One of our customers runs a fleet of humanoid robots in warehouses and does its own repairs. They want an electric linear actuator that pushes and pulls, for the thigh and the forearm, about 500 a year. It has to sell for roughly 5,500 dollars, which leaves us some 2,700 to build it.

The limb fixes the ends: hardened 6 mm pins, 230 mm apart when it's drawn in, and 75 mm of stroke. Each clevis has 8 mm bosses 6 mm apart at the pin. Its ears are 10 mm apart, 5 mm thick, and rounded to a 10 mm radius about the pin. Pins can be 5 degrees out of line. Stay inside a 70 mm round space and under 2.5 kg. Thrust is 8,000 N either way for 2 s and 2,500 N rated, at up to 150 mm/s. It may have to hold the rated thrust for good, and gives it at full speed a quarter of the time. There's one plug, for 48 V and RS-485. It must know its position at power-up without moving, report its real thrust, and have less than 0.3 mm of free play. If the power is cut the limb may sink, but slower than 100 mm/s. Hitting the end of travel at full speed mustn't jam or break it.

They expect 3 million strokes, out and back, in dusty halls at up to 40 °C, no washdown. Their technicians should be able to change the wearing parts and the electronics on a bench with hand tools. On our side, we're a small turning and milling shop: we have no thread grinder, and our finest gear hob is module 0.3.

**Design reasoning**

**What the limb asks for**

The hard case is 8,000 N both ways through two 6 mm pins. The hard room is lengthwise: between the clevis ears there are 210 mm for travel, motor, guide, electronics and force sensing.

**1. Motor round the screw**

A motor beside the screw gets about half of the 70 mm. Torque goes with diameter squared, so a 35 mm stator gives (35/52)² = 0.45 of a 52 mm one of equal length, and needs a belt or gears, which wear. I put a bought frameless motor round the screw: stator 52 outside, stack 85, with 0.5 mm of air gap. The body is 60 mm across.

**2. The thread travels inside the nut**

With an ordinary screw, the threaded rod passes through a short nut. It needs 75 mm behind the nut, 34 for the nut and 75 in front before the guide: 184 mm, which leaves 26 for everything else. So I turn it inside out. A long nut, 121 mm, is the rotor. A short threaded head on the rod travels in it, with ten rollers between, and the rod leaves smooth and can be wiped.

Module 0.3 sets the proportions: 16 teeth make a 4.8 mm roller, 48 make a 14.4 mm head, and the nut follows at 24. Ten rollers leave 0.63 mm between tips; twelve would overlap. With 15 grooves each, 8,000 N is 53 N a contact if they share evenly.

The lead is 4 mm. Speed is then 150/4 = 37.5 turns a second, 2,250 rpm. Peak torque is 8,000 × 0.004/2π = 5.1 N m. The motor's 8 N m (40 A × 0.2) covers that down to 64 % screw efficiency, and its rated 2.5 N m does the same for 2,500 N. An 8 mm lead would double the torque.

**3. Threads without a grinder**

Sending twelve threaded pieces per actuator out for grinding works against the build cost. We cut the flanks to size in 100Cr6, harden and polish them. Nut and head are only skin-hardened, so their soft cores hold the lead. The price is play: at the pitch line the flank gaps add up to 0.06 at the head and 0.11 at the nut, 0.17 mm in all.

**4. One bearing for thrust, one that floats**

A four-point bearing QJ1006 takes thrust both ways. A locknut clamps its inner ring; the screwed front cover clamps the outer ring against a shoulder ring. That ring is separate because the stator goes in from the front first. The rear 6805 floats under a wave washer: 1.2 mm of squeeze × 37 N/mm = 44 N.

Pull runs through the front cover's thread and the housing's relief: 8,000 N on 338 mm² is 24 MPa. The ten M2.5 screws carry 8,000/(10 × 3.39) = 236 MPa; class 12.9 can be preloaded well above that, to some 700 MPa.

**5. Keeping the rod from turning**

Spherical eyes can't hold the rod against 8 N m. Two flats, 13 mm across on the 17 mm rod, slide in a bronze bush. The rod is hard-chromed and the bush is the part that wears; two dowels hold it, without glue. At its threaded mouth the rod carries about 8,000/117 = 68 MPa.

**6. End stops that don't lock**

The rotor holds about ½ × 0.49 kg × (14.5 mm)² × (236 rad/s)² = 2.9 J. After 0.5 mm of free overrun, a TPU bumper gives 2 mm, a mean of 1,450 N, before metal meets metal. In front, the rod's collar lands in a ring, and neither turns. At the rear the stop turns with the rotor, so the rod's flat tail meets a domed button, whose small contact radius keeps friction torque low.

**7. Eyes sized by the clevis**

GE6 spherical bearings fit the 6 mm pins and bosses. Both eyes are of 42CrMo4 at 40 HRC, 4.5 mm thick between the bosses and 7 at the neck, where the ears leave 10 mm, or 8 at 5°. The rear ring has about 24 mm² beside the bore: 330 MPa mean at peak. Shims under the eyes bring the pins parallel.

**8. Position and thrust**

A battery-backed counter or a homing move would add upkeep or motion. Instead a 23-tooth gear on the rotor drives a 22-tooth one, each with a magnet and an angle chip. The pair repeats after 22 turns; travel with both bumpers squeezed is 80/4 = 20. Motor current would show thrust with the screw's friction in it, so a bought 10 kN load cell sits between rear cover and eye.

**9. Electronics and heat**

The driver board lies on a thermal pad on the rear cap's web; the encoder board sits on the bearing seat. Three bullet contacts join motor and driver. The thermistor's and load cell's leads stay inside, and no wire moves with the stroke. Holding 2,500 N without help from friction takes 8 A, and 3 × 8² × 0.145 Ω = 28 W, or 39 W with the copper at 120 °C. Forty-five grooves, 1.25 mm deep, enlarge the barrel's surface. I estimate a 45 K rise on the bare barrel at 28 W, so 63 K at 39 W, still to be tested. In a 40 °C hall that makes 103 °C, which burns a hand, so a slotted PA6 guard, 69 mm across, stands 2.5 mm off the body. Its 4 mm slots let air in and keep fingers out. It may make the barrel hotter, so the rise must be tested with it on. The nose, both end faces and the cap round the plug stay bare, and hands must keep off them until they have cooled. That hazard stays open: they need covers too.

**Making 500 a year**

- Housing, seat and cap: turned and milled 6061, anodised. An extrusion die for fins isn't worth some 80 m of profile a year, and the grooves must stop short of the ends.
- Front and rear cover, cup sleeve: turned 7075, for threads and bending.
- Nut, rod, rollers, carriers, stop button: turned 100Cr6, hardened, with ground seats or faces; rod and rollers are also hobbed.
- Bush: phosphor bronze, turned and broached. Wiper: NBR from a small mould.
- Guard: PA6 tube, turned, bored and slotted.
- Bought: motor kit, bearings, load cell, contacts, washers, clips and screws.

**Assembly**

1. Slip the front carrier over the head, set ten rollers, picked by size for the nut, round it, close both carriers on them, fit clip and spacer.
2. Fit main bearing and locknut to the nut, screw in the roller set, bond the magnets, screw on the cup sleeve.
3. Bond the stator into the housing; add the shoulder ring.
4. Draw the drive in from the front; the cup's rim, wider than the magnets, leads them through the stator.
5. Fit rear bearing and seat, then screw the front cover home to 80 N m.
6. Fit counter gear, encoder board, cap, driver board, load cell with cover, and the eyes.
7. Slide the guard on from the front until its lip meets the housing, and fix it with two M2 screws.

**Service**

With the front eye off, a nipple in its thread greases nut and main bearing through the rod. A pin spanner then frees the front cover with wiper, bush and bumper. Two screws free the guard, and ten more open the electronics. A worn eye bearing is changed with its eye.

**Check against the brief**

- Pins, 230 mm and 75 mm stroke: met. At 5° the rear ears clear the load cell by about 1.2 mm; at the inner end stop the front ones dip into the nose's mouth with about 0.5 mm to spare.
- 70 mm space: met without the plug, at 69 mm over the guard. The robot's plug and its cable aren't drawn and have to bend away within the 5 mm left beside the body, where a notch 20 mm wide in the guard's rear end leaves a gap for them. A plug that low has yet to be found.
- 2.5 kg: met on estimate. Adding up the pieces gives about 2.2 kg, of which the guard is 0.07.
- 8,000 N for 2 s: to be tested. Torque just suffices at 64 % efficiency. The eyes' necks are the weak spot, and a break would drop the limb. At 4.5 mm thick throughout, the front one would have 42 mm² and see an estimated 1,070 MPa, against a yield of about 1,100. At 7 mm it has 62 mm². The necks' smallest section is now 52 mm², where the rear eye begins to thicken: scaled by area, 1,070 × 42/52 = 864 MPa, a fifth below yield. Reversed, that's above the endurance limit, at best half the steel's 1,250 MPa strength. So the eyes must thicken nearer the pin, or be changed after a number of peaks still to be worked out.
- 2,500 N at 150 mm/s, and holding it: torque met on paper down to 64 % efficiency, speed at √6 × (0.2 × 236/3 + 12.5 × 0.145) = 43 V of 48; efficiency and heat to be tested. At 64 %, full speed loses 211 W in the screw and 68 W in the winding, more when it's hot: for a quarter of the time that averages at least 70 W, or some 110 K, too hot for the boards. Unless the screw proves far better, the barrel needs a heat path into the limb.
- One plug: met. Position at power-up and thrust reading: provided for, but to be tested, since the boards' circuits aren't drawn.
- Free play under 0.3 mm: to be tested. The flanks take 0.17, and the eye bearings and a main bearing of normal clearance could use up the rest, so the main bearing is bought with reduced clearance, C2, and the rollers are picked by size for each nut. Even so, about 0.07 there and in each eye can make 0.38, so the eye bearings need reduced clearance too, and the flanks a closer fit.
- Sinking below 100 mm/s: missed if the driver is dead, to be tested if it works. There is no brake; the driver shorts the motor. At 2,500 N that gives 1.6 N m/(0.2²/(3 × 0.145)) = 17 rad/s, 11 mm/s while the short holds. The fall must also keep the gate driver alive, and for that I allow up to 60 mm/s. A dead driver would let the limb drop, so a second shorting circuit, with its own transistors and fed by the falling motor alone, must go on the driver board before release. Its rating and room have to be worked out, and the model doesn't have it.
- End stops at full speed: to be tested. The 2.9 J is the rotor's alone; a motor still pushing with 2,500 N adds 5 J over the bumper's 2 mm, so metal will meet. The shock on the screw must be worked out first, with the limb's mass, and the bumpers enlarged to suit.
- 3 million strokes: 112 million turns. The main bearing should reach (21/2.7)³ = 470 million at rated thrust. The unground threads need a life test. The eye bearings are rated 3.4 kN swinging, well below the peak, so they are wear parts.
- Dust and 40 °C: the wiper keeps dust off the rod's guide, but I claim no sealing class; to be tested.
- Bench repair: met for wiper, bush, eyes and boards; missed for the roller screw, which is a workshop job. We supply screw and rotor as one spare with a new rear bearing, and with a hand puller that works both ways: bearing off and on, magnets out of the stator and in. That puller has still to be built and tried.
- Build cost: not costed; quotes must be held against the 2,700 dollars before release. Unground threads, the bought motor and bar stock without dies serve it.

design.py (build123d, millimetres) builds the pieces and their assembly, and ends with product, the parts list, where each made piece names the folder of its shop programs. Its other words: bodies: what moves as one, the first standing still; joins: how the copies of a body hold; joints: a tree, each at 0 in the pose drawn; stops: copies that meet at the end of a range; couples: gears, screws, belts and cables; cables: drawn only; order: each copy with the way it comes from, and how far; show: about six seconds of the product at work; stands: false if it is held, hung or bolted down; mounted: what a wall, door or bench holds; slack: loose by nature, but captive; planet: wheels on a carrier; part_of: the larger machine; yearly: how many are made in a year; spec: the ratings, loads, sizes and flows of such a product; lead: screwed in along its way; drives: what moves each axis; tools: tool points with their payload. Part 1 of 2:

FILE: design.py
"""Linear robot actuator: a frameless motor turns the nut of an inverted planetary roller screw.

A name that ends in _AT, _FROM or _TO is a station: millimetres from the rear eye's centre toward the front.
Each piece has its axis along z, and its x toward the outlet.
"""
import math

from build123d import *


# Outside
EYE_SPAN, STROKE, BODY_D = 230, 75, 60
BOSS_D, BOSS_FROM, DISH_D, DISH_AT = 38, 11.5, 27, 12
COVER_FROM, CAP_FROM, CAP_TO, HOUSING_FROM, HOUSING_TO = 17.5, 21.5, 44.5, 47.5, 202
GROOVES, GROOVE_W, GROOVE_FROM, GROOVE_TO = 45, 2, 61.5, 183.5
GROOVE_DEPTH, RIB_DEPTH = 1.25, 1.5  # the housing's grooves have round floors
SCREWS, SCREW_CIRCLE, SCREW_D, SCREW_LENGTH, SCREW_HOLE = 10, 55.5, 2.5, 35, 2.7
RIB_PITCH, OUTLET_W, OUTLET_L = 4.7, 12, 7
COVER_THREAD, COVER_PITCH = 56, 0.75
RECESS_D, SHOULDER_D, SHOULDER_TO, SHOULDER_BLEND = 42, 35, 205.7, 1.5
RECESS_DEPTH, SPANNER_HOLES, SPANNER_R, SPANNER_HOLE_D, SPANNER_DEPTH = 2.5, 6, 19.4, 2.5, 5  # a pin spanner tightens the cover to 80 N m
NOSE_D, NOSE_TO, MOUTH_D = 30, 218, 22
GUARD_D, GUARD_BORE, GUARD_LAND_D, GUARD_LIP_D, GUARD_FROM, GUARD_TO = 69, 65, 60.2, 57, 17.5, 204  # its lip rests on the housing's front face
GUARD_LAND_FROM, GUARD_LAND_TO, FRONT_LAND_FROM, NOTCH_W, NOTCH_TO = 54.5, 62.5, 192, 20, 34
GUARD_SLOTS_AT, GUARD_SLOT_L, GUARD_SLOT_W = (36, 81, 112, 143, 174), 26, 4  # too narrow for a finger
GUARD_SCREW_AT, GUARD_SCREW_ANGLES, GUARD_SEAT_R, GUARD_HEAD_D, GUARD_TAPPED = 58.5, (72, 252), 32, 4.4, 3.5
EYE_T, REAR_EYE_D, NECK_D, NECK_BLEND = 4.5, 19.5, 10, 3.5
EYE_NECK_T, EYE_NECK_Z = 7, 9  # that far from the pin, beyond the bosses, both eyes are thicker; the ears leave 8 mm there at 5 degrees
FRONT_EYE_D, TEARDROP, TEARDROP_ROOT = 21, 42, 1.25  # the front eye's flanks run into its collar at this angle to the axis
EYE_ROOT = 1.5  # the flats of both eyes, and the rear one's neck, meet the collar with this radius
FRONT_COLLAR_D, REAR_COLLAR_D = 20, 14
PIN_D, BALL_D, BALL_W, RACE_D, RACE_W, TILT = 6, 10, 6, 14, 4, 13  # spherical plain bearing GE6, ISO 12240-1

# Fits and edges
SLIP, RUN, PILOT_PLAY, GLUE, SNUG, PRESS = 0.03, 0.05, 0.08, 0.05, 0.01, 0.02
EDGE, LEAD_IN, FINE_PITCH, UNDERCUT_R = 0.3, 0.5, 1, 0.75

# Roller screw: three right-hand starts on screw and nut, one left-hand start with crowned flanks on the rollers
LEAD, STARTS, ROLLERS = 4, 3, 10
MODULE, ROLLER_TEETH, BACKLASH = 0.3, 16, 0.02  # the finest hob
PITCH = LEAD / STARTS
ROLLER_D = MODULE * ROLLER_TEETH
SCREW_TEETH, HEAD_D = STARTS * ROLLER_TEETH, STARTS * ROLLER_D
ORBIT_D, NUT_PITCH_D, CROWN_R = HEAD_D + ROLLER_D, HEAD_D + 2 * ROLLER_D, ROLLER_D / math.sqrt(2)
CREST, ROOT = 0.25, 0.3  # from the pitch line; 90 degree V
# The flanks are cut to size, hardened and polished in place of thread-ground. Nut and head are skin-hardened, so their soft cores hold the lead;
# the rollers are cut short by their growth, and have 0.055 of radial room where the quench ovals the nut by 0.025
FLANK_PLAY, NUT_FLANK_PLAY = 0.015, 0.04
HEAD_AT = 86  # middle of the head, retracted; the next three lines count from it
THREAD_END, GEAR_START, GEAR_END, CARRIER_START, CARRIER_T, JOURNAL_END = 10, 14, 17, 17.1, 2.4, 19.3
CLIP_START, CLIP_T, CLIP_SLOT, TAIL_END = 19.6, 1.2, 1.25, 23
NECK_START, NECK_END, SHANK_START, FLATS_START, GREASE_HOLE_START = 18.4, 27.5, 30, 32.5, 34
ROLLER_NECK_D, JOURNAL_D, LAND_D, NECK_R, CARRIER_BORE, CARRIER_D = 3.9, 2, 13.5, 1, 15, 23
CARRIER_HOLE = 2.1  # the flanks locate the rollers; the hardened carriers only space them
CLIP_BORE, CLIP_D = 10, 20  # DIN 6799
SPACER_D, SPACER_MOUTH = 19, 11.5  # snaps on the neck, which carries the thrust and so has no clip groove

# Rod and its guide. With the front eye out, an M10 x 1 nipple (DIN 71412) fills nut and main bearing with NLGI 2 EP grease through the rod
ROD_D, ROD_FLATS, ROD_CORNER_R, FLATS_RUN_OUT, ROD_TO, ROD_COLLAR_D, GREASE_HOLE_D = 17, 13, 2, 1.5, 216.1, 21.5, 2
CHROME = 0.015  # the shank is ground under size by its hard chrome
ROD_UNDER = RUN + 2 * CHROME
BUSH_D, BUSH_FROM, BUSH_TO, BUSH_DOWEL_R, WALL_AT = 24, 195, 210.8, 14.5, 197
BUSH_MOUTH = 3  # this chamfer clears the run-out of the rod's flats with the front bumper pressed home
GREASE_GROOVE_D, GREASE_GROOVE_FROM, GREASE_GROOVE_TO = 18, 202.5, 204.5
WIPER_TO, WIPER_T, WIPER_LIP, WIPER_FLARE, WIPER_GRIP, WIPER_PRESS = 213.5, 2.5, 0.5, 2, 0.6, 0.4

# Each eye is tightened to 18 N m on a shim ring, picked in steps of 0.01 to bring the pins parallel
EYE_THREAD, FRONT_SHANK, EYE_TAPPED, REAR_SHANK, REAR_SEAT_AT, SHIM_D, SHIM_T = 10, 12, 15, 10, 15.3, 14, 0.3
RACE_LIP_D = 13.4  # the eyes are hardened to 40 HRC; each race is pressed in with retaining compound until its chamfer meets this lip

# Stops: the rod overruns either end of the stroke freely, then a 95 Shore A bumper takes the rotor's 3 J, then metal meets metal
OVERRUN, BUMPER_GIVE, BUMPER_PRELOAD = 0.5, 2, 0.2
FRONT_BUMPER_BORE, FRONT_BUMPER_D, FRONT_BUMPER_T, REAR_BUMPER_D, REAR_BUMPER_T = 25, 31, 7, 18.5, 8
STOP_ROOM_D, STOP_ROOM_FROM, STOP_BORE, STOP_DISH_D, STOP_T = 34, 183.5, 17.4, 22, 2
CIRCLIP_GROOVE_D, CIRCLIP_SLOT, CIRCLIP_T = 35.7, 1.6, 1.5  # DIN 472
BUTTON_D, BUTTON_T, DOME_R, DOME_H = 26, 3, 100, 0.5  # the rod's tail pivots on the dome's tip, so the turning stop can't lock

# Nut, bearings and motor
NUT_D, NUT_FROM, NUT_TO, NUT_MOUTH = 30, 62, 183, 0.7
STEP_D, COLLAR_D, COLLAR_FROM = 31.5, 36, 162
MAIN_D, MAIN_W, MAIN_FROM = 55, 13, 165  # QJ 1006
MAIN_TO = MAIN_FROM + MAIN_W
SHOULDER_RING_BORE, MAIN_SEAT_TO, COVER_THREAD_FROM, COVER_BORE = 50, 185, 186, 48
LOCKNUT_D, LOCKNUT_SLOTS, LOCKNUT_SLOT_W, LOCKNUT_SLOT_DEPTH = 38, 4, 4, 1.5
STATOR_D, STATOR_BORE, STACK_FROM, STACK_TO, END_TURN = 52, 36, 73, 158, 5.5
SLOTS, POLES, MAGNET_D = 12, 10, 35
KEY_D, KEY_R = 6, 23  # a lug on the terminal ring clocks the stator in a notch of the housing
REAR_BORE, REAR_D, REAR_W, REAR_FROM = 25, 37, 7, 48.5  # 6805
WAVE_BORE, WAVE_D, WAVE_T, WAVES, WAVE_FREE = 31, 36.5, 0.4, 3, 2.2  # the wave washer that preloads it
CUP_D, CUP_BODY_FROM, CUP_FLATS, CUP_FLATS_TO = 35.6, 56, 32, 61  # thicker than the magnets, it leads them through the stator
CUP_BORE, CUP_SHOULDER_D, CUP_RELIEF_FROM, STUB_D, STUB_SHOULDER_D = 22.4, 28, 68.5, 9, 11

# Encoder: the second wheel gains a turn on the rotor in 22, so the two angles tell the rod's place at power-up
WHEEL_MODULE, ENCODER_TEETH, COUNTER_TEETH, WHEEL_BACKLASH, WHEEL_FROM, WHEEL_W = 0.6, 23, 22, 0.05, 41, 2.5
SENSOR_MAGNET_D, SENSOR_MAGNET_T, COUNTER_MAGNET_D, COUNTER_MAGNET_T, COUNTER_MAGNET_AT = 6, 2.5, 4, 2, 40.5
COUNTER_BORE, COUNTER_D, COUNTER_W, COUNTER_FROM = 3, 7, 3, 44  # 683
COUNTER_HUB_D, COUNTER_HOLE_D, COUNTER_ROOM_D = 4.2, 5.5, 15.4

# Bearing seat, cap and load cell
SEAT_FROM, SEAT_TO, SEAT_HOLE_D = 38.5, 56, 16
CAP_BORE, WEB_FROM, WEB_TO = 50, 30, 33.5
PILOT_TO, CELL_PILOT_D, CELL_PILOT_TO, HUB_D, HUB_TO = 23, 22, 19.5, 16, 25
CELL_SCREWS, CELL_SCREW_R, CELL_SCREW_D, CELL_SCREW_LENGTH, CELL_SCREW_HOLE, CELL_TAPPED = 8, 15.5, 3, 10, 3.2, 5.2
COUNTERSINK_D = 2.24 * CELL_SCREW_D  # ISO 10642
DOWEL_D, DOWEL_HOLE, LONG_DOWEL, SHORT_DOWEL, DOWEL_DEPTH, DOWEL_PROUD = 2, 2.02, 10, 6, 4, 2  # m6 pins, tight in H7 holes
SEAT_DOWEL_R, COVER_DOWEL_R, SCREW_HOLE_DEPTH = 28, 26.75, 7.5
WINDOW_X, WINDOW_L, WINDOW_W, CORNER_R = 12.5, 20, 17, 3.2
BANK_X, BANK_L, BANK_W = 6.5, 41, 9.5  # the bus capacitors hang through the web

# Boards and plugs: a board's parts face the rear, so its y is the body's -y
BOARD_T, BOARD_HOLE, BOARD_SCREW_D, BOARD_SCREW_LENGTH, BOARD_TAPPED, POST_D = 1.6, 2.2, 2, 5, 6, 6
DRIVER_D, DRIVER_SCREW_R, DRIVER_SCREW_ANGLES, DRIVER_RELIEF_D, DRIVER_RELIEF = 48, 21.2, (45, 100, 150, 210, 260, 315), 49, 0.8
ENCODER_D, ENCODER_SCREW_R, ENCODER_SCREW_ANGLES, ENCODER_RELIEF_D, ENCODER_RELIEF = 37, 15.5, (40, 180, 320), 36.6, 1.2
PAD_X, PAD_L, PAD_T, PAD_PLAY = -7, 16, 1, 0.4
LEAD_R, PHASE_ANGLE, PHASE_HOLE = 21.7, 14, 2.8
PLUG_D, PLUG_AT, PLUG_PLAY, BULLET_D, BULLET_L = 4.4, 38.2, 0.3, 3.5, 5
NTC_SLOT_L, NTC_ANGLE, NTC_SOCKET_Y = 7, 270, 13.5
STACK_X, STACK_WAYS, STACK_PITCH, STACK_W, STACK_SOCKET_H = 11.5, 10, 1.27, 3.4, 4.4
OUTLET_X, OUTLET_BODY = 22, (11, 11.6, 5.2)
POWER_PIN_X, POWER_PIN_Y, DATA_PIN_Y, PIN_HOLE = 19, 3.6, 0.9, 2.2
BRIDGE_SOCKET_XY, SH_DEPTH, SH_HEIGHT = (8.5, -13), 4.25, 2.9  # JST SH

SCREW_ANGLES = [360 / SCREWS * (k + 0.5) for k in range(SCREWS)]
CELL_ANGLES = [360 / CELL_SCREWS * (k + 0.5) for k in range(CELL_SCREWS)]
RIB_ANGLES = [360 / SCREWS * k for k in range(1, SCREWS)]
PHASE_ANGLES = [180 + k * PHASE_ANGLE for k in (-1, 0, 1)]
BUSH_DOWELS = [(side * BUSH_DOWEL_R, 0) for side in (1, -1)]
DRIVER_AT, ENCODER_AT, TERMINALS_AT = WEB_FROM, SEAT_FROM, STACK_FROM - END_TURN
RELIEF, RELIEF_W = 1.4 * FINE_PITCH, 1.5 * FINE_PITCH
COVER_RELIEF_D, COVER_RELIEF_TO = COVER_THREAD + 0.3, MAIN_SEAT_TO + 2
NUT_RELIEF_FROM, NUT_RELIEF_TO, CUP_RELIEF_TO = MAIN_TO - 1.5, MAIN_TO + 0.5, CUP_RELIEF_FROM + RELIEF_W
NUT_SEAT_D, NUT_CORE_D, WHEEL_TO = NUT_D + SNUG, NUT_PITCH_D - 2 * CREST, WHEEL_FROM + WHEEL_W
COUNTER_Y = WHEEL_MODULE * (ENCODER_TEETH + COUNTER_TEETH) / 2
STOP_AT, STOP_FROM, STOP_TO = HEAD_AT + SHANK_START + STROKE + OVERRUN, BUSH_FROM - FRONT_BUMPER_T - STOP_T, BUSH_FROM - BUMPER_GIVE
BUTTON_FROM = NUT_FROM - BUTTON_T
CUP_FROM, CUP_FLOOR_AT, CUP_TO = WHEEL_FROM, BUTTON_FROM - REAR_BUMPER_T, STACK_FROM - EDGE

# Turned outlines from rear to front: (diameter, station[, chamfer]), the outside and then the inside
HOUSING = (
    [(BODY_D, HOUSING_FROM, EDGE), (BODY_D, HOUSING_TO, LEAD_IN)],
    [(CAP_BORE, HOUSING_FROM, EDGE), (CAP_BORE, STACK_FROM), (STATOR_D, STACK_FROM), (STATOR_D, COLLAR_FROM, EDGE),
     (MAIN_D + SNUG, COLLAR_FROM), (MAIN_D + SNUG, MAIN_SEAT_TO, EDGE), (COVER_RELIEF_D, MAIN_SEAT_TO),
     (COVER_RELIEF_D, COVER_RELIEF_TO), (COVER_THREAD, COVER_RELIEF_TO), (COVER_THREAD, HOUSING_TO, 0.2)])
SHOULDER_RING = (
    [(MAIN_D - SLIP, COLLAR_FROM, EDGE), (MAIN_D - SLIP, MAIN_FROM, EDGE)],
    [(SHOULDER_RING_BORE, COLLAR_FROM, EDGE), (SHOULDER_RING_BORE, MAIN_FROM, EDGE)])
FRONT_COVER = (
    [(MAIN_D - PILOT_PLAY, MAIN_TO, LEAD_IN), (MAIN_D - PILOT_PLAY, COVER_THREAD_FROM - LEAD_IN), (COVER_THREAD, COVER_THREAD_FROM),
     (COVER_THREAD, HOUSING_TO, EDGE), (SHOULDER_D, HOUSING_TO), (SHOULDER_D, SHOULDER_TO), (NOSE_D, SHOULDER_TO),
     (NOSE_D, NOSE_TO, LEAD_IN)],
    [(COVER_BORE, MAIN_TO, EDGE), (COVER_BORE, STOP_ROOM_FROM), (STOP_ROOM_D, STOP_ROOM_FROM, EDGE), (STOP_ROOM_D, STOP_FROM - CIRCLIP_SLOT),
     (CIRCLIP_GROOVE_D, STOP_FROM - CIRCLIP_SLOT), (CIRCLIP_GROOVE_D, STOP_FROM), (STOP_ROOM_D, STOP_FROM), (STOP_ROOM_D, WALL_AT),
     (BUSH_D, WALL_AT, LEAD_IN), (BUSH_D, WIPER_TO), (MOUTH_D, WIPER_TO), (MOUTH_D, NOSE_TO, EDGE)])
BEARING_SEAT = (
    [(CAP_BORE - PILOT_PLAY, SEAT_FROM, EDGE), (CAP_BORE - PILOT_PLAY, CAP_TO), (BODY_D, CAP_TO, EDGE), (BODY_D, HOUSING_FROM, EDGE),
     (CAP_BORE - PILOT_PLAY, HOUSING_FROM), (CAP_BORE - PILOT_PLAY, SEAT_TO, LEAD_IN)],
    [(SEAT_HOLE_D, SEAT_FROM), (SEAT_HOLE_D, HOUSING_FROM, EDGE), (REAR_D, HOUSING_FROM), (REAR_D, SEAT_TO, EDGE)])
REAR_CAP = (
    [(BODY_D, CAP_FROM, EDGE), (BODY_D, CAP_TO, EDGE)],
    [(CAP_BORE, CAP_FROM, EDGE), (CAP_BORE, WEB_FROM), (0, WEB_FROM), (0, WEB_TO), (CAP_BORE, WEB_TO), (CAP_BORE, CAP_TO, EDGE)])
REAR_COVER = (
    [(BODY_D, COVER_FROM, EDGE), (BODY_D, CAP_FROM, EDGE), (CAP_BORE - PILOT_PLAY, CAP_FROM), (CAP_BORE - PILOT_PLAY, PILOT_TO, EDGE)],
    [(CELL_PILOT_D, COVER_FROM, EDGE), (CELL_PILOT_D, PILOT_TO, EDGE)])
GUARD = (
    [(GUARD_D, GUARD_FROM, EDGE), (GUARD_D, GUARD_TO, LEAD_IN)],
    [(GUARD_BORE, GUARD_FROM, EDGE), (GUARD_BORE, GUARD_LAND_FROM), (GUARD_LAND_D, GUARD_LAND_FROM, EDGE), (GUARD_LAND_D, GUARD_LAND_TO),
     (GUARD_BORE, GUARD_LAND_TO), (GUARD_BORE, FRONT_LAND_FROM), (GUARD_LAND_D, FRONT_LAND_FROM, EDGE), (GUARD_LAND_D, HOUSING_TO),
     (GUARD_LIP_D, HOUSING_TO), (GUARD_LIP_D, GUARD_TO, EDGE)])
LOAD_CELL = (
    [(BOSS_D, BOSS_FROM, 1), (BOSS_D, COVER_FROM, LEAD_IN), (CELL_PILOT_D - PILOT_PLAY, COVER_FROM),
     (CELL_PILOT_D - PILOT_PLAY, CELL_PILOT_TO, EDGE), (HUB_D, CELL_PILOT_TO), (HUB_D, HUB_TO, LEAD_IN)],
    [(DISH_D, BOSS_FROM), (DISH_D, DISH_AT), (REAR_COLLAR_D, DISH_AT, EDGE), (REAR_COLLAR_D, REAR_SEAT_AT),
     (EYE_THREAD, REAR_SEAT_AT, EDGE), (EYE_THREAD, HUB_TO)])
NUT = (
    [(NUT_D, NUT_FROM, 0.7), (NUT_D, CUP_RELIEF_FROM), (NUT_D - RELIEF, CUP_RELIEF_FROM), (NUT_D - RELIEF, CUP_RELIEF_TO),
     (NUT_SEAT_D, CUP_RELIEF_TO, EDGE), (NUT_SEAT_D, STACK_TO), (STEP_D, STACK_TO), (STEP_D, COLLAR_FROM, 1), (COLLAR_D, COLLAR_FROM, EDGE),
     (COLLAR_D, MAIN_FROM, EDGE), (NUT_SEAT_D, MAIN_FROM), (NUT_SEAT_D, NUT_RELIEF_FROM), (NUT_D - RELIEF, NUT_RELIEF_FROM),
     (NUT_D - RELIEF, NUT_RELIEF_TO), (NUT_D, NUT_RELIEF_TO), (NUT_D, NUT_TO, 0.7)],
    [(NUT_CORE_D, NUT_FROM, NUT_MOUTH), (NUT_CORE_D, NUT_TO, NUT_MOUTH)])
LOCKNUT = (
    [(LOCKNUT_D, MAIN_TO, 1), (LOCKNUT_D, NUT_TO, EDGE)],
    [(NUT_D, MAIN_TO, EDGE), (NUT_D, NUT_TO, EDGE)])
CUP_SLEEVE = (
    [(STUB_D + PRESS, CUP_FROM, EDGE), (STUB_D + PRESS, WHEEL_TO), (STUB_SHOULDER_D, WHEEL_TO), (STUB_SHOULDER_D, REAR_FROM - EDGE),
     (REAR_BORE + SNUG, REAR_FROM - EDGE, EDGE), (REAR_BORE + SNUG, REAR_FROM + REAR_W), (CUP_SHOULDER_D, REAR_FROM + REAR_W),
     (CUP_SHOULDER_D, CUP_BODY_FROM), (CUP_D, CUP_BODY_FROM, 1), (CUP_D, CUP_TO, EDGE)],
    [(SENSOR_MAGNET_D + GLUE, CUP_FROM, EDGE), (SENSOR_MAGNET_D + GLUE, CUP_FROM + SENSOR_MAGNET_T), (0, CUP_FROM + SENSOR_MAGNET_T),
     (0, CUP_FLOOR_AT), (REAR_BUMPER_D, CUP_FLOOR_AT), (REAR_BUMPER_D, CUP_FLOOR_AT + LEAD_IN), (CUP_BORE, CUP_FLOOR_AT + LEAD_IN),
     (CUP_BORE, BUTTON_FROM - BUMPER_GIVE, EDGE), (BUTTON_D + 0.2, BUTTON_FROM - BUMPER_GIVE), (BUTTON_D + 0.2, NUT_FROM, 0.2),
     (NUT_D + 0.2, NUT_FROM), (NUT_D + 0.2, NUT_FROM + RELIEF_W), (NUT_D, NUT_FROM + RELIEF_W), (NUT_D, CUP_RELIEF_FROM + LEAD_IN),
     (NUT_SEAT_D + SLIP, CUP_RELIEF_FROM + LEAD_IN), (NUT_SEAT_D + SLIP, CUP_TO, EDGE)])
GUIDE_BUSH = (
    [(STOP_ROOM_D - 0.2, BUSH_FROM, EDGE), (STOP_ROOM_D - 0.2, WALL_AT, EDGE), (BUSH_D - SLIP, WALL_AT), (BUSH_D - SLIP, BUSH_TO, LEAD_IN)],
    [(ROD_FLATS, BUSH_FROM, BUSH_MOUTH), (ROD_FLATS, GREASE_GROOVE_FROM), (GREASE_GROOVE_D, GREASE_GROOVE_FROM), (GREASE_GROOVE_D, GREASE_GROOVE_TO),
     (ROD_FLATS, GREASE_GROOVE_TO), (ROD_FLATS, BUSH_TO)])
STOP_RING = (
    [(STOP_ROOM_D - 0.1, STOP_FROM, EDGE), (STOP_ROOM_D - 0.1, STOP_FROM + STOP_T, EDGE), (FRONT_BUMPER_BORE, STOP_FROM + STOP_T),
     (FRONT_BUMPER_BORE, STOP_TO, EDGE)],
    [(STOP_DISH_D, STOP_FROM, LEAD_IN), (STOP_DISH_D, STOP_AT), (STOP_BORE, STOP_AT, EDGE), (STOP_BORE, STOP_TO, EDGE)])
STOP_BUTTON = (
    [(BUTTON_D, 0, EDGE), (BUTTON_D, BUTTON_T, 0.2)],
    [(0, 0), (0, BUTTON_T)])
CARRIER = (
    [(CARRIER_D, 0, 0.2), (CARRIER_D, CARRIER_T, 0.2)],
    [(CARRIER_BORE, 0, 0.2), (CARRIER_BORE, CARRIER_T, 0.2)])
CAGE_SPACER = (
    [(SPACER_D, 0, EDGE), (SPACER_D, NECK_END - CLIP_START, EDGE)],
    [(LAND_D, 0, EDGE), (LAND_D, NECK_END - CLIP_START, NECK_R)])
FRONT_BUMPER = (
    [(FRONT_BUMPER_D, 0), (FRONT_BUMPER_D, FRONT_BUMPER_T + BUMPER_PRELOAD)],
    [(FRONT_BUMPER_BORE, 0), (FRONT_BUMPER_BORE, FRONT_BUMPER_T + BUMPER_PRELOAD)])
REAR_BUMPER = (
    [(REAR_BUMPER_D, 0, EDGE), (REAR_BUMPER_D, REAR_BUMPER_T + BUMPER_PRELOAD)],
    [(0, 0), (0, REAR_BUMPER_T + BUMPER_PRELOAD)])
ENCODER_TIP, COUNTER_TIP = (WHEEL_MODULE * (teeth + 2) for teeth in (ENCODER_TEETH, COUNTER_TEETH))
ENCODER_GEAR = (
    [(ENCODER_TIP, WHEEL_FROM), (ENCODER_TIP, WHEEL_TO)],
    [(STUB_D, WHEEL_FROM), (STUB_D, WHEEL_TO, EDGE)])
COUNTER_GEAR = (
    [(COUNTER_TIP, WHEEL_FROM), (COUNTER_TIP, WHEEL_TO, EDGE), (COUNTER_HUB_D, WHEEL_TO), (COUNTER_HUB_D, COUNTER_FROM),
     (COUNTER_BORE - SNUG, COUNTER_FROM), (COUNTER_BORE - SNUG, COUNTER_FROM + COUNTER_W, EDGE)],
    [(COUNTER_MAGNET_D + GLUE, WHEEL_FROM, 0.2), (COUNTER_MAGNET_D + GLUE, COUNTER_MAGNET_AT + COUNTER_MAGNET_T),
     (0, COUNTER_MAGNET_AT + COUNTER_MAGNET_T), (0, COUNTER_FROM + COUNTER_W)])

# Roller and rod count from the middle of the head
ROLLER_TIP, HEAD_TIP, ROD_END = ROLLER_D + 2 * CREST, HEAD_D + 2 * CREST, ROD_TO - HEAD_AT
ROD_BORE, ROD_BORE_START, ROD_BORE_POINT = EYE_THREAD - FINE_PITCH, GREASE_HOLE_START - 0.5, 1.6
ROLLER_HALF = [(ROLLER_TIP, THREAD_END), (ROLLER_NECK_D, THREAD_END), (ROLLER_NECK_D, GEAR_START), (ROLLER_TIP, GEAR_START),
               (ROLLER_TIP, GEAR_END), (JOURNAL_D - SLIP, GEAR_END), (JOURNAL_D - SLIP, JOURNAL_END, 0.2)]
HEAD_HALF = [(HEAD_TIP, THREAD_END), (LAND_D, THREAD_END), (LAND_D, GEAR_START), (HEAD_TIP, GEAR_START)]
TAIL = [(HEAD_TIP, CLIP_START), (CLIP_BORE, CLIP_START), (CLIP_BORE, CLIP_START + CLIP_SLOT), (LAND_D, CLIP_START + CLIP_SLOT), (LAND_D, TAIL_END, EDGE)]


def backward(outline):
    return [(d, -z, *chamfer) for d, z, *chamfer in reversed(outline)]


ROLLER = (backward(ROLLER_HALF) + ROLLER_HALF, [(0, -JOURNAL_END), (0, JOURNAL_END)])
SCREW_ROD = (
    [*backward(HEAD_HALF + TAIL), *HEAD_HALF, (HEAD_TIP, NECK_START), (LAND_D, NECK_START), (LAND_D, NECK_END), (ROD_COLLAR_D, NECK_END, 1.5),
     (ROD_COLLAR_D, SHANK_START, EDGE), (ROD_D - ROD_UNDER, SHANK_START), (ROD_D - ROD_UNDER, ROD_END, LEAD_IN)],
    [(0, -TAIL_END), (0, ROD_BORE_START - ROD_BORE_POINT), (ROD_BORE, ROD_BORE_START), (ROD_BORE, ROD_END - EYE_TAPPED),
     (EYE_THREAD, ROD_END - EYE_TAPPED), (EYE_THREAD, ROD_END, EDGE)])


def eye_outline(shank, collar_d, collar_from, collar_to):
    """Collar and fine-threaded shank, counted from the eye's centre."""
    tip = collar_to + shank
    return ([(collar_d, collar_from, EDGE), (collar_d, collar_to, EDGE), (EYE_THREAD, collar_to), (EYE_THREAD, tip, 0.7)],
            [(0, collar_from), (0, tip)])


FRONT_EYE = eye_outline(FRONT_SHANK, FRONT_COLLAR_D, EYE_SPAN - NOSE_TO, EYE_SPAN - ROD_TO - SHIM_T)
REAR_EYE = eye_outline(REAR_SHANK, REAR_COLLAR_D - PILOT_PLAY, DISH_AT, REAR_SEAT_AT - SHIM_T)
# An eye's head, as (radius, z): a ball, a straight flank at an angle to the axis, and a hollow blend about a centre
REAR_BLEND_R = NECK_D / 2 + NECK_BLEND
REAR_BLEND = (REAR_BLEND_R, math.sqrt((REAR_EYE_D / 2 + NECK_BLEND) ** 2 - REAR_BLEND_R ** 2))
REAR_FLANK = math.atan2(REAR_BLEND[1], REAR_BLEND_R)
FRONT_FLANK, FRONT_BLEND_Z = math.radians(TEARDROP), EYE_SPAN - NOSE_TO - TEARDROP_ROOT
FRONT_BLEND = ((FRONT_EYE_D / 2 + TEARDROP_ROOT - FRONT_BLEND_Z * math.sin(FRONT_FLANK)) / math.cos(FRONT_FLANK), FRONT_BLEND_Z)
RACE_SEAT_D = RACE_D - PRESS  # M7
RACE_SEAT = [(RACE_LIP_D / 2, -EYE_T / 2), (RACE_LIP_D / 2, -RACE_W / 2), (RACE_SEAT_D / 2, EDGE - RACE_W / 2),  # (radius, x)
             (RACE_SEAT_D / 2, EYE_T / 2 - EDGE), (RACE_SEAT_D / 2 + EDGE, EYE_T / 2)]

STANDING = (Align.CENTER, Align.CENTER, Align.MIN)
HANGING = (Align.CENTER, Align.CENTER, Align.MAX)


def corners(outlines, zero=0):
    """The half section as (radius, z), with its chamfers cut."""
    ring = outlines[0] + outlines[1][::-1]
    points = [Vector(d / 2, z - zero) for d, z, *_ in ring]
    cut = []
    for k, (point, corner) in enumerate(zip(points, ring)):
        sides = (points[k - 1], points[(k + 1) % len(points)])
        cut += [point + (side - point).normalized() * corner[2] for side in sides] if len(corner) > 2 else [point]
    return [(p.X, p.Y) for p in cut]


def half_section(outlines, zero=0):
    with BuildSketch(Plane.XZ) as sketch:
        Polygon(*corners(outlines, zero), align=None)
    return sketch.sketch


def ring_section(bore, outside, width, chamfer=None):
    edge = (chamfer,) if chamfer else ()
    return half_section([[(d, z, *edge) for z in (0, width)] for d in (outside, bore)])


def polar(radius, angles):
    return [(radius * math.cos(math.radians(a)), radius * math.sin(math.radians(a))) for a in angles]


def along(start, length, angle):
    return start[0] + length * math.cos(angle), start[1] + length * math.sin(angle)


def groove_half_width(play, height, crown=None):
    """Of the V groove, that far above its pitch line; a crowned flank is an arc of that radius."""
    if not crown:
        return PITCH / 4 + play + height
    centre = crown / math.sqrt(2)
    return PITCH / 4 + play + centre - math.sqrt(crown ** 2 - (centre + height) ** 2)


def thread_grooves(pitch_d, lead, play, phase, start, end, inside=False, crown=None):
    """One turn of V groove at each pitch from start to end. A groove crosses +x at z = phase; a negative lead is left-handed."""
    radius, out = pitch_d / 2, -1 if inside else 1
    flanks = [[(radius + out * h, side * groove_half_width(play, h, crown)) for h in (-ROOT, 0, CREST + 0.02)] for side in (1, -1)]
    with BuildSketch(Plane.XZ) as vee:
        with BuildLine():
            for root, middle, crest in flanks:
                ThreePointArc(root, middle, crest) if crown else Line(root, crest)
            for k in (0, -1):
                Line(flanks[0][k], flanks[1][k])
        make_face()
    helix = Wire([Edge.make_helix(abs(lead), abs(lead), radius, lefthand=lead < 0)])
    turn = Solid.sweep(vee.sketch.face(), helix, is_frenet=True)
    return [Pos(0, 0, phase + k * PITCH) * turn for k in range(math.floor((start - abs(lead) - phase) / PITCH), math.ceil((end - phase) / PITCH) + 1)]


def tooth_gaps(teeth, first, z, module=MODULE, backlash=BACKLASH):
    """The gaps of a 20 degree involute gear, the first at that angle."""
    pitch_r = module * teeth / 2
    base_r = pitch_r * math.cos(math.radians(20))

    def involute(r):
        angle = math.acos(min(1, base_r / r))
        return math.tan(angle) - angle

    def flank(r, side):
        half = (math.pi * module / 2 + backlash) / (2 * pitch_r) + involute(r) - involute(pitch_r)
        return r * math.cos(half), side * r * math.sin(half)

    radii = (pitch_r - 1.25 * module, pitch_r, pitch_r + 1.1 * module)
    with BuildSketch() as gap:
        with BuildLine():
            for side in (1, -1):
                ThreePointArc(*[flank(r, side) for r in radii])
            for r in (radii[0], radii[-1]):
                Line(flank(r, 1), flank(r, -1))
        make_face()
    with BuildSketch(Plane.XY.offset(z)) as gaps:
        with PolarLocations(0, teeth, first):
            add(gap.sketch)
    return gaps.sketch


def rod_section(grow=0, z=0, rounded=True):
    """The round with two flats."""
    with BuildSketch(Plane.XY.offset(z)) as sketch:
        Circle((ROD_D + grow) / 2)
        Rectangle(ROD_FLATS + grow, 2 * ROD_D, mode=Mode.INTERSECT)
        if rounded:
            fillet(sketch.vertices(), ROD_CORNER_R + grow / 2)
    return sketch.sketch


def board_relief(diameter, screw_r, angles, z=0):
    """The hollow under a board, which leaves a post at each screw."""
    inner, outer = screw_r - POST_D / 2, diameter / 2 + 0.2
    with BuildSketch(Plane.XY.offset(z)) as sketch:
        Circle(diameter / 2)
        with Locations(*polar((inner + outer) / 2, angles)):
            Circle((outer - inner) / 2, mode=Mode.SUBTRACT)
        fillet([v for v in sketch.vertices() if math.hypot(v.X, v.Y) > diameter / 2 - 0.01 and abs(v.Y) > 0.01], CORNER_R)
    return sketch.sketch


def phase_slot(width):
    """Round the three motor contacts."""
    with BuildSketch() as sketch:
        SlotArc(Edge.make_three_point_arc(*polar(LEAD_R, PHASE_ANGLES)), width)
    return sketch.sketch


def lead_slots():
    """In the bearing seat, for the motor plugs and the thermistor's lead."""
    with BuildSketch() as sketch:
        add(phase_slot(PLUG_D + PLUG_PLAY))
        with PolarLocations(LEAD_R, 1, NTC_ANGLE):
            SlotOverall(NTC_SLOT_L, PLUG_D + PLUG_PLAY, rotation=90)
    return sketch.sketch


def web_openings():
    """In the cap, for the stack header, the bus capacitors and the motor sockets."""
    with BuildSketch() as sketch:
        with Locations((WINDOW_X, 0)):
            RectangleRounded(WINDOW_L, WINDOW_W, CORNER_R)
        with Locations((BANK_X, 0)):
            RectangleRounded(BANK_W, BANK_L, CORNER_R)
        add(phase_slot(PLUG_D + 2 * PLUG_PLAY))
    return sketch.sketch


def make_housing():
    with BuildPart() as groove:
        with BuildSketch(Plane.YZ.offset(BODY_D / 2 - GROOVE_DEPTH)):
            with Locations((0, (GROOVE_FROM + GROOVE_TO) / 2 - HOUSING_FROM)):
                SlotOverall(GROOVE_TO - GROOVE_FROM, GROOVE_W, rotation=90)
        extrude(amount=2 * GROOVE_DEPTH)
        fillet(groove.edges().group_by(Axis.X)[0], GROOVE_W / 2 - 0.01)
    with BuildPart() as part:
        revolve(half_section(HOUSING, HOUSING_FROM), Axis.Z)
        with PolarLocations(0, GROOVES):
            add(groove.part, mode=Mode.SUBTRACT)
        with Locations(*polar(SCREW_CIRCLE / 2, SCREW_ANGLES)):
            Cylinder(SCREW_D / 2, SCREW_HOLE_DEPTH, align=STANDING, mode=Mode.SUBTRACT)
        with Locations((SEAT_DOWEL_R, 0)):
            Cylinder(DOWEL_HOLE / 2, DOWEL_DEPTH + LEAD_IN, align=STANDING, mode=Mode.SUBTRACT)
        with Locations((-KEY_R, 0)):
            Cylinder(KEY_D / 2, STACK_FROM - HOUSING_FROM, align=STANDING, mode=Mode.SUBTRACT)
        with Locations((0, 0, GUARD_SCREW_AT - HOUSING_FROM)), PolarLocations(BODY_D / 2, len(GUARD_SCREW_ANGLES), GUARD_SCREW_ANGLES[0]):
            Cylinder(BOARD_SCREW_D / 2, 2 * GUARD_TAPPED, rotation=(0, 90, 0), mode=Mode.SUBTRACT)
    return part.part


def make_shoulder_ring():
    """Goes in after the stator, and backs the main bearing."""
    with BuildPart() as part:
        revolve(half_section(SHOULDER_RING, COLLAR_FROM), Axis.Z)
    return part.part


def make_front_cover():
    with BuildPart() as part:
        with BuildSketch(Plane.XZ) as section:
            Polygon(*corners(FRONT_COVER, MAIN_TO), align=None)
            fillet(section.vertices().sort_by_distance((SHOULDER_D / 2, SHOULDER_TO - MAIN_TO))[0], SHOULDER_BLEND)
        revolve(axis=Axis.Z)
        with BuildSketch(Plane.XY.offset(HOUSING_TO - MAIN_TO)):
            Circle(RECESS_D / 2)
            Circle(SHOULDER_D / 2, mode=Mode.SUBTRACT)
        extrude(amount=-RECESS_DEPTH, mode=Mode.SUBTRACT)
        with Locations((0, 0, HOUSING_TO - RECESS_DEPTH - MAIN_TO)), PolarLocations(SPANNER_R, SPANNER_HOLES, 180 / SPANNER_HOLES):
            Cylinder(SPANNER_HOLE_D / 2, SPANNER_DEPTH, align=HANGING, mode=Mode.SUBTRACT)
        with Locations((0, 0, WALL_AT - MAIN_TO)), Locations(*BUSH_DOWELS):
            Cylinder(DOWEL_D / 2, DOWEL_DEPTH + LEAD_IN, align=STANDING, mode=Mode.SUBTRACT)
    return part.part


def make_bearing_seat():
    length = SEAT_TO - SEAT_FROM
    with BuildPart() as part:
        revolve(half_section(BEARING_SEAT, SEAT_FROM), Axis.Z)
        extrude(board_relief(ENCODER_RELIEF_D, ENCODER_SCREW_R, ENCODER_SCREW_ANGLES), ENCODER_RELIEF, dir=(0, 0, 1), mode=Mode.SUBTRACT)
        with BuildSketch():
            add(lead_slots())
            with Locations(*polar(SCREW_CIRCLE / 2, SCREW_ANGLES)):
                Circle(SCREW_HOLE / 2)
            with Locations((SEAT_DOWEL_R, 0)):
                Circle(DOWEL_D / 2)
        extrude(amount=length, mode=Mode.SUBTRACT)
        with Locations(*polar(ENCODER_SCREW_R, ENCODER_SCREW_ANGLES)):
            Cylinder(BOARD_SCREW_D / 2, BOARD_TAPPED, align=STANDING, mode=Mode.SUBTRACT)
        with Locations((0, COUNTER_Y)):
            for d, floor in ((COUNTER_ROOM_D, COUNTER_FROM), (COUNTER_D + SLIP, COUNTER_FROM + COUNTER_W), (COUNTER_HOLE_D, HOUSING_FROM)):
                Cylinder(d / 2, floor - SEAT_FROM, align=STANDING, mode=Mode.SUBTRACT)
    return part.part


def make_rear_cap():
    length = CAP_TO - CAP_FROM
    with BuildPart() as part:
        revolve(half_section(REAR_CAP, CAP_FROM), Axis.Z)
        extrude(board_relief(DRIVER_RELIEF_D, DRIVER_SCREW_R, DRIVER_SCREW_ANGLES, WEB_FROM - CAP_FROM), DRIVER_RELIEF, dir=(0, 0, 1), mode=Mode.SUBTRACT)
        with BuildSketch():
            for angle in RIB_ANGLES:
                with PolarLocations(BODY_D / 2, 1, angle):
                    with GridLocations(0, RIB_PITCH, 1, 3):
                        Rectangle(2 * RIB_DEPTH, GROOVE_W)
            with Locations(*polar(SCREW_CIRCLE / 2, SCREW_ANGLES)):
                Circle(SCREW_HOLE / 2)
            with Locations(*polar(DRIVER_SCREW_R, DRIVER_SCREW_ANGLES)):
                Circle(BOARD_SCREW_D / 2)
            add(web_openings())
        extrude(amount=length, mode=Mode.SUBTRACT)
        with Locations((BODY_D / 2, 0)):
            Box(BODY_D - DRIVER_D + 2, OUTLET_W, OUTLET_L, align=STANDING, mode=Mode.SUBTRACT)
        with Locations((SEAT_DOWEL_R, 0, length)):
            Cylinder(DOWEL_HOLE / 2, DOWEL_DEPTH + LEAD_IN, align=HANGING, mode=Mode.SUBTRACT)
        with Locations((-COVER_DOWEL_R, 0)):
            Cylinder(DOWEL_D / 2, DOWEL_DEPTH + LEAD_IN, align=STANDING, mode=Mode.SUBTRACT)
    return part.part


def make_rear_cover():
    length = PILOT_TO - COVER_FROM
    with BuildPart() as part:
        revolve(half_section(REAR_COVER, COVER_FROM), Axis.Z)
        with Locations(*polar(SCREW_CIRCLE / 2, SCREW_ANGLES)):
            Cylinder(SCREW_HOLE / 2, length, align=STANDING, mode=Mode.SUBTRACT)
        with Locations((0, 0, length)), Locations(*polar(CELL_SCREW_R, CELL_ANGLES)):
            CounterSinkHole(CELL_SCREW_HOLE / 2, COUNTERSINK_D / 2, length, 90)
        with Locations((-COVER_DOWEL_R, 0, CAP_FROM - COVER_FROM)):
            Cylinder(DOWEL_HOLE / 2, DOWEL_PROUD + 1, align=HANGING, mode=Mode.SUBTRACT)
    return part.part


def make_guard():
    """Keeps hands off the hot barrel; the notch at its rear is for the robot's plug."""
    with BuildPart() as slot:
        with BuildSketch(Plane.YZ.offset(BODY_D / 2)):
            SlotOverall(GUARD_SLOT_L, GUARD_SLOT_W, rotation=90)
        extrude(amount=GUARD_D - BODY_D)
    places = [Pos(0, 0, station - GUARD_FROM) * Rot(0, 0, angle) for station in GUARD_SLOTS_AT for angle in range(0, 360, 15)
              if station > GUARD_LAND_TO or 30 <= angle <= 330]  # the rear row leaves out the notch
    with BuildPart() as part:
        revolve(half_section(GUARD, GUARD_FROM), Axis.Z)
        with Locations(*places):
            add(slot.part, mode=Mode.SUBTRACT)
        with Locations((GUARD_D / 2, 0)):
            Box(GUARD_D - BODY_D, NOTCH_W, NOTCH_TO - GUARD_FROM, align=STANDING, mode=Mode.SUBTRACT)
        with Locations((0, 0, GUARD_SCREW_AT - GUARD_FROM)), PolarLocations(GUARD_SEAT_R, len(GUARD_SCREW_ANGLES), GUARD_SCREW_ANGLES[0]):
            Cylinder(BOARD_HOLE / 2, GUARD_D - BODY_D, rotation=(0, 90, 0), mode=Mode.SUBTRACT)
            Cylinder(GUARD_HEAD_D / 2, GUARD_D - BODY_D, rotation=(0, 90, 0), align=STANDING, mode=Mode.SUBTRACT)
    return part.part


def undercut_section(outlines, zero, d, shoulder):
    """The half section, with a round undercut in that diameter in front of a shoulder."""
    with BuildSketch(Plane.XZ) as sketch:
        Polygon(*corners(outlines, zero), align=None)
        with Locations((d / 2, shoulder - zero + UNDERCUT_R)):
            Circle(UNDERCUT_R, mode=Mode.SUBTRACT)
    return sketch.sketch


def make_eye(outline, head):
    """Round about its shank, then flatted and bored for the spherical bearing; the pin lies along x."""
    (collar_d, collar_from, _), (_, collar_to, _), *_ = outline[0]
    with BuildPart() as part:
        revolve(head, Axis.Z)
        with BuildSketch(Plane.XZ):
            for thickness, top in ((EYE_T, EYE_NECK_Z), (EYE_NECK_T, collar_from)):
                with Locations((thickness / 2, top)):
                    RectangleRounded(collar_d, 2 * collar_d, EYE_ROOT, align=(Align.MIN, Align.MAX))
            mirror(about=Plane.YZ)
        extrude(amount=collar_d, both=True, mode=Mode.SUBTRACT)
        revolve(undercut_section(outline, 0, EYE_THREAD, collar_to), Axis.Z)
        with BuildSketch():
            Polygon((-EYE_T / 2, 0), *[(x, r) for r, x in RACE_SEAT], (EYE_T / 2, 0), align=None)
        revolve(axis=Axis.X, mode=Mode.SUBTRACT)
    return part.part


def make_front_eye():
    """A teardrop, with a root radius at its collar."""
    radius, root = FRONT_EYE_D / 2, (FRONT_BLEND[0], EYE_SPAN - NOSE_TO)
    flank = along((0, 0), radius, FRONT_FLANK), along(FRONT_BLEND, -TEARDROP_ROOT, FRONT_FLANK)
    with BuildSketch(Plane.XZ) as head:
        with BuildLine():
            ThreePointArc((0, -radius), (radius, 0), flank[0])
            Line(*flank)
            RadiusArc(flank[1], root, TEARDROP_ROOT)
            Polyline(root, (0, root[1]), (0, -radius))
        make_face()
    return make_eye(FRONT_EYE, head.sketch)


def make_rear_eye():
    """Round, on a short neck."""
    radius, neck = REAR_EYE_D / 2, (NECK_D / 2, REAR_BLEND[1])
    blend_start = along((0, 0), radius, REAR_FLANK)
    root = (NECK_D / 2, DISH_AT - EYE_ROOT), (NECK_D / 2 + EYE_ROOT, DISH_AT)
    with BuildSketch(Plane.XZ) as head:
        with BuildLine():
            ThreePointArc((0, -radius), (radius, 0), blend_start)
            RadiusArc(blend_start, neck, NECK_BLEND)
            Line(neck, root[0])
            RadiusArc(*root, EYE_ROOT)
            Polyline(root[1], (0, DISH_AT), (0, -radius))
        make_face()
    return make_eye(REAR_EYE, head.sketch)


def make_nut():
    """Threaded from end to end, so that the rollers' toothed ends never leave the thread."""
    with BuildPart() as part:
        revolve(undercut_section(NUT, HEAD_AT, NUT_SEAT_D, MAIN_FROM), Axis.Z)
        add(thread_grooves(NUT_PITCH_D, LEAD, NUT_FLANK_PLAY, 0, NUT_FROM - HEAD_AT, NUT_TO - HEAD_AT, inside=True), mode=Mode.SUBTRACT)
    return part.part


def make_screw_rod():
    """The timing teeth run on under the carriers; the collar is the front stop."""
    with BuildPart() as part:
        with BuildSketch(Plane.XZ) as section:
            Polygon(*corners(SCREW_ROD), align=None)
            fillet(section.vertices().sort_by_distance((LAND_D / 2, NECK_END))[0], NECK_R)
            with Locations(((ROD_D - ROD_UNDER) / 2, SHANK_START + UNDERCUT_R)):
                Circle(UNDERCUT_R, mode=Mode.SUBTRACT)
        revolve(axis=Axis.Z)
        with BuildPart(mode=Mode.SUBTRACT):
            Cylinder(ROD_D / 2, 2 * THREAD_END + 2)
            with BuildPart(mode=Mode.SUBTRACT):
                Cylinder(HEAD_TIP / 2, 2 * THREAD_END + 2)
                add(thread_grooves(HEAD_D, LEAD, FLANK_PLAY, PITCH / 2, -THREAD_END - 1, THREAD_END + 1), mode=Mode.SUBTRACT)
        for side in (1, -1):
            extrude(tooth_gaps(SCREW_TEETH, 180 / SCREW_TEETH, side * GEAR_START), CLIP_START - GEAR_START, dir=(0, 0, side), mode=Mode.SUBTRACT)
        with BuildSketch(Plane.XZ):
            with Locations(((ROD_FLATS - ROD_UNDER) / 2, FLATS_START - FLATS_RUN_OUT)):
                RectangleRounded(ROD_D, ROD_END, FLATS_RUN_OUT, align=Align.MIN)
            mirror(about=Plane.YZ)
        extrude(amount=ROD_D, both=True, mode=Mode.SUBTRACT)
        with BuildSketch(Plane.XY.offset(FLATS_START)):
            Circle(ROD_D)
            add(rod_section(-ROD_UNDER), mode=Mode.SUBTRACT)
        extrude(amount=ROD_END - FLATS_START, mode=Mode.SUBTRACT)
        with Locations(Plane(origin=(0, 0, GREASE_HOLE_START + GREASE_HOLE_D / 2), z_dir=(0, -1, 0))):
            Cylinder(GREASE_HOLE_D / 2, ROD_D, align=HANGING, mode=Mode.SUBTRACT)
    return part.part


def make_roller():
    """The thread runs on through the timing teeth, which pass through the nut."""
    with BuildPart() as part:
        revolve(half_section(ROLLER), Axis.Z)
        add(thread_grooves(ROLLER_D, -PITCH, FLANK_PLAY, PITCH / 2, -GEAR_END, GEAR_END, crown=CROWN_R), mode=Mode.SUBTRACT)
        for side in (1, -1):
            extrude(tooth_gaps(ROLLER_TEETH, 0, side * (GEAR_START - 1)), GEAR_END - GEAR_START + 2, dir=(0, 0, side), mode=Mode.SUBTRACT)
    return part.part


def make_carrier():
    with BuildPart() as part:
        revolve(half_section(CARRIER), Axis.Z)
        with PolarLocations(ORBIT_D / 2, ROLLERS):
            Cylinder(CARRIER_HOLE / 2, CARRIER_T, align=STANDING, mode=Mode.SUBTRACT)
    return part.part


def make_cage_spacer():
    with BuildPart() as part:
        revolve(half_section(CAGE_SPACER), Axis.Z)
        Box(SPACER_D, SPACER_MOUTH, NECK_END - CLIP_START, align=(Align.MIN, Align.CENTER, Align.MIN), mode=Mode.SUBTRACT)
    return part.part


def make_locknut():
    with BuildPart() as part:
        revolve(half_section(LOCKNUT, MAIN_TO), Axis.Z)
        with PolarLocations(LOCKNUT_D / 2, LOCKNUT_SLOTS):
            Box(2 * LOCKNUT_SLOT_DEPTH, LOCKNUT_SLOT_W, NUT_TO - MAIN_TO, align=STANDING, mode=Mode.SUBTRACT)
    return part.part


def make_cup_sleeve():
    """Screwed over the nut: it carries the rear bearing, the encoder's magnet and gear, and the rear stop."""
    with BuildPart() as part:
        revolve(half_section(CUP_SLEEVE, CUP_FROM), Axis.Z)
        with BuildSketch():
            Rectangle(CUP_D, CUP_D)
            Rectangle(CUP_FLATS, CUP_D, mode=Mode.SUBTRACT)
        extrude(amount=CUP_FLATS_TO - CUP_FROM, mode=Mode.SUBTRACT)
    return part.part


def make_wheel(outlines, teeth, first):
    with BuildPart() as part:
        revolve(half_section(outlines, WHEEL_FROM), Axis.Z)
        extrude(tooth_gaps(teeth, first, 0, WHEEL_MODULE, WHEEL_BACKLASH), WHEEL_W, dir=(0, 0, 1), mode=Mode.SUBTRACT)
    return part.part


def make_encoder_gear():
    return make_wheel(ENCODER_GEAR, ENCODER_TEETH, 180 / ENCODER_TEETH)


def make_counter_gear():
    return make_wheel(COUNTER_GEAR, COUNTER_TEETH, 0)


def make_guide_bush():
    with BuildPart() as part:
        revolve(half_section(GUIDE_BUSH, BUSH_FROM), Axis.Z)
        extrude(rod_section(rounded=False), BUSH_TO - BUSH_FROM, dir=(0, 0, 1), mode=Mode.SUBTRACT)
        with Locations(*BUSH_DOWELS):
            Cylinder(DOWEL_HOLE / 2, WALL_AT - BUSH_FROM, align=STANDING, mode=Mode.SUBTRACT)
    return part.part


def make_wiper():
    """Its bore narrows to a lip that grips the rod."""
    with BuildPart() as part:
        Cylinder((BUSH_D + WIPER_PRESS) / 2, WIPER_T, align=STANDING)
        loft([rod_section(WIPER_FLARE), rod_section(-WIPER_GRIP, WIPER_T - WIPER_LIP), rod_section(-WIPER_GRIP, WIPER_T)], ruled=True, mode=Mode.SUBTRACT)
    return part.part


def make_stop_ring():
    """Neither it nor the rod's collar, which lands in its dish, turns."""
    with BuildPart() as part:
        revolve(half_section(STOP_RING, STOP_FROM), Axis.Z)
    return part.part


def make_stop_button():
    with BuildPart() as part:
        revolve(half_section(STOP_BUTTON), Axis.Z)
        with Locations((0, 0, BUTTON_T + DOME_H - DOME_R)):
            Sphere(DOME_R, arc_size1=math.degrees(math.asin(1 - DOME_H / DOME_R)), align=None)
    return part.part

def make_front_bumper():
    with BuildPart() as part:
        revolve(half_section(FRONT_BUMPER), Axis.Z)
    return part.part


def make_rear_bumper():
    with BuildPart() as part:
        revolve(half_section(REAR_BUMPER), Axis.Z)
    return part.part


def make_thermal_pad():
    """Notched round the cap's posts, which locate it."""
    with BuildPart() as part:
        with BuildSketch():
            add(board_relief(DRIVER_RELIEF_D, DRIVER_SCREW_R, DRIVER_SCREW_ANGLES))
            offset(amount=-PAD_PLAY / 2)
            with Locations((PAD_X, 0)):
                Rectangle(PAD_L, DRIVER_D, mode=Mode.INTERSECT)
        extrude(amount=PAD_T)
    return part.part


def make_driver_board():
    with BuildPart() as part:
        with BuildSketch():
            Circle(DRIVER_D / 2)
            with Locations(*polar(DRIVER_SCREW_R, DRIVER_SCREW_ANGLES)):
                Circle(BOARD_HOLE / 2, mode=Mode.SUBTRACT)
            with Locations(*[(POWER_PIN_X, k * POWER_PIN_Y) for k in (-1, 1)]):
                Circle(PIN_HOLE / 2, mode=Mode.SUBTRACT)
            with Locations(*polar(LEAD_R, PHASE_ANGLES)):
                Circle(PHASE_HOLE / 2, mode=Mode.SUBTRACT)
        extrude(amount=BOARD_T)
    return part.part


def make_encoder_board():
    with BuildPart() as part:
        with BuildSketch():
            Circle(ENCODER_D / 2)
            with Locations(*polar(ENCODER_SCREW_R, ENCODER_SCREW_ANGLES)):
                Circle(BOARD_HOLE / 2, mode=Mode.SUBTRACT)
        extrude(amount=BOARD_T)
    return part.part


# Bought parts
TOOTH_W, YOKE, SHOE, LINER, TERMINAL_RING_T = 4, 2, 0.8, 0.15, 1.5
MAIN_SIZES = (NUT_D, MAIN_D, MAIN_W, 3.9, 7.1, 14)  # bore, outside, width, ring thickness, ball, balls
REAR_SIZES = (REAR_BORE, REAR_D, REAR_W, 1.9, 3.5, 15)
COUNTER_SIZES = (COUNTER_BORE, COUNTER_D, COUNTER_W, 0.65, 1.2, 7)


def make_stator():
    with BuildPart() as part:
        with BuildSketch():
            Circle(STATOR_BORE / 2 + SHOE)
            with PolarLocations(STATOR_BORE / 2, SLOTS, 180 / SLOTS):
                Rectangle(3 * SHOE, 2, mode=Mode.SUBTRACT)
            with PolarLocations(STATOR_BORE / 2 + (STATOR_D - STATOR_BORE - YOKE) / 4, SLOTS):
                Rectangle((STATOR_D - STATOR_BORE - YOKE) / 2, TOOTH_W)
            Circle(STATOR_BORE / 2, mode=Mode.SUBTRACT)
        extrude(amount=STACK_TO - STACK_FROM)
        revolve(ring_section(STATOR_D - 2 * YOKE, STATOR_D - GLUE, STACK_TO - STACK_FROM, EDGE), Axis.Z)
    return part.part


def make_winding():
    """A wedge-shaped coil on each tooth fills its half of the slots; behind them is the terminal ring with its lug."""
    stack, inner, outer = STACK_TO - STACK_FROM, STATOR_BORE / 2 + SHOE, STATOR_D / 2 - YOKE
    half_widths = [(radius, radius * math.tan(math.pi / SLOTS) - LINER) for radius in (inner, outer)]
    with BuildPart() as coil:
        with BuildSketch():
            Polygon(*[(r, -w) for r, w in half_widths], *half_widths[::-1], align=None)
            Circle(outer - LINER, mode=Mode.INTERSECT)
        extrude(amount=stack / 2 + END_TURN - 1, both=True)
        Box(STATOR_D, TOOTH_W, stack, mode=Mode.SUBTRACT)
    with BuildPart() as part:
        with Locations((0, 0, stack / 2)), PolarLocations(0, SLOTS):
            add(coil.part)
        with BuildSketch(Plane.XY.offset(-END_TURN)):
            Circle(outer)
            with Locations((-KEY_R, 0)):
                Circle((KEY_D - RUN) / 2)
            Circle(inner + 0.5, mode=Mode.SUBTRACT)
        extrude(amount=TERMINAL_RING_T)
    return part.part


def make_magnet_rotor():
    """Ten magnets under a thin sleeve."""
    with BuildPart() as part:
        revolve(ring_section(NUT_D + GLUE, MAGNET_D, STACK_TO - STACK_FROM, EDGE), Axis.Z)
        with PolarLocations(MAGNET_D / 2 - 1.8, POLES):
            Box(3, 1.2, STACK_TO - STACK_FROM, align=STANDING, mode=Mode.SUBTRACT)
    return part.part


def make_inner_ring(bore, outside, width, ring_t, ball_d, balls):
    with BuildPart() as part:
        revolve(ring_section(bore, bore + 2 * ring_t, width, min(EDGE, ring_t / 5)), Axis.Z)
        with Locations((0, 0, width / 2)):
            Torus((bore + outside) / 4, ball_d / 2 + 0.02, mode=Mode.SUBTRACT)
    return part.part


def make_outer_ring(bore, outside, width, ring_t, ball_d, balls):
    """With its balls."""
    with BuildPart() as part:
        revolve(ring_section(outside - 2 * ring_t, outside, width, min(EDGE, ring_t / 5)), Axis.Z)
        with Locations((0, 0, width / 2)):
            with PolarLocations((bore + outside) / 4, balls):
                Sphere(ball_d / 2)
    return part.part
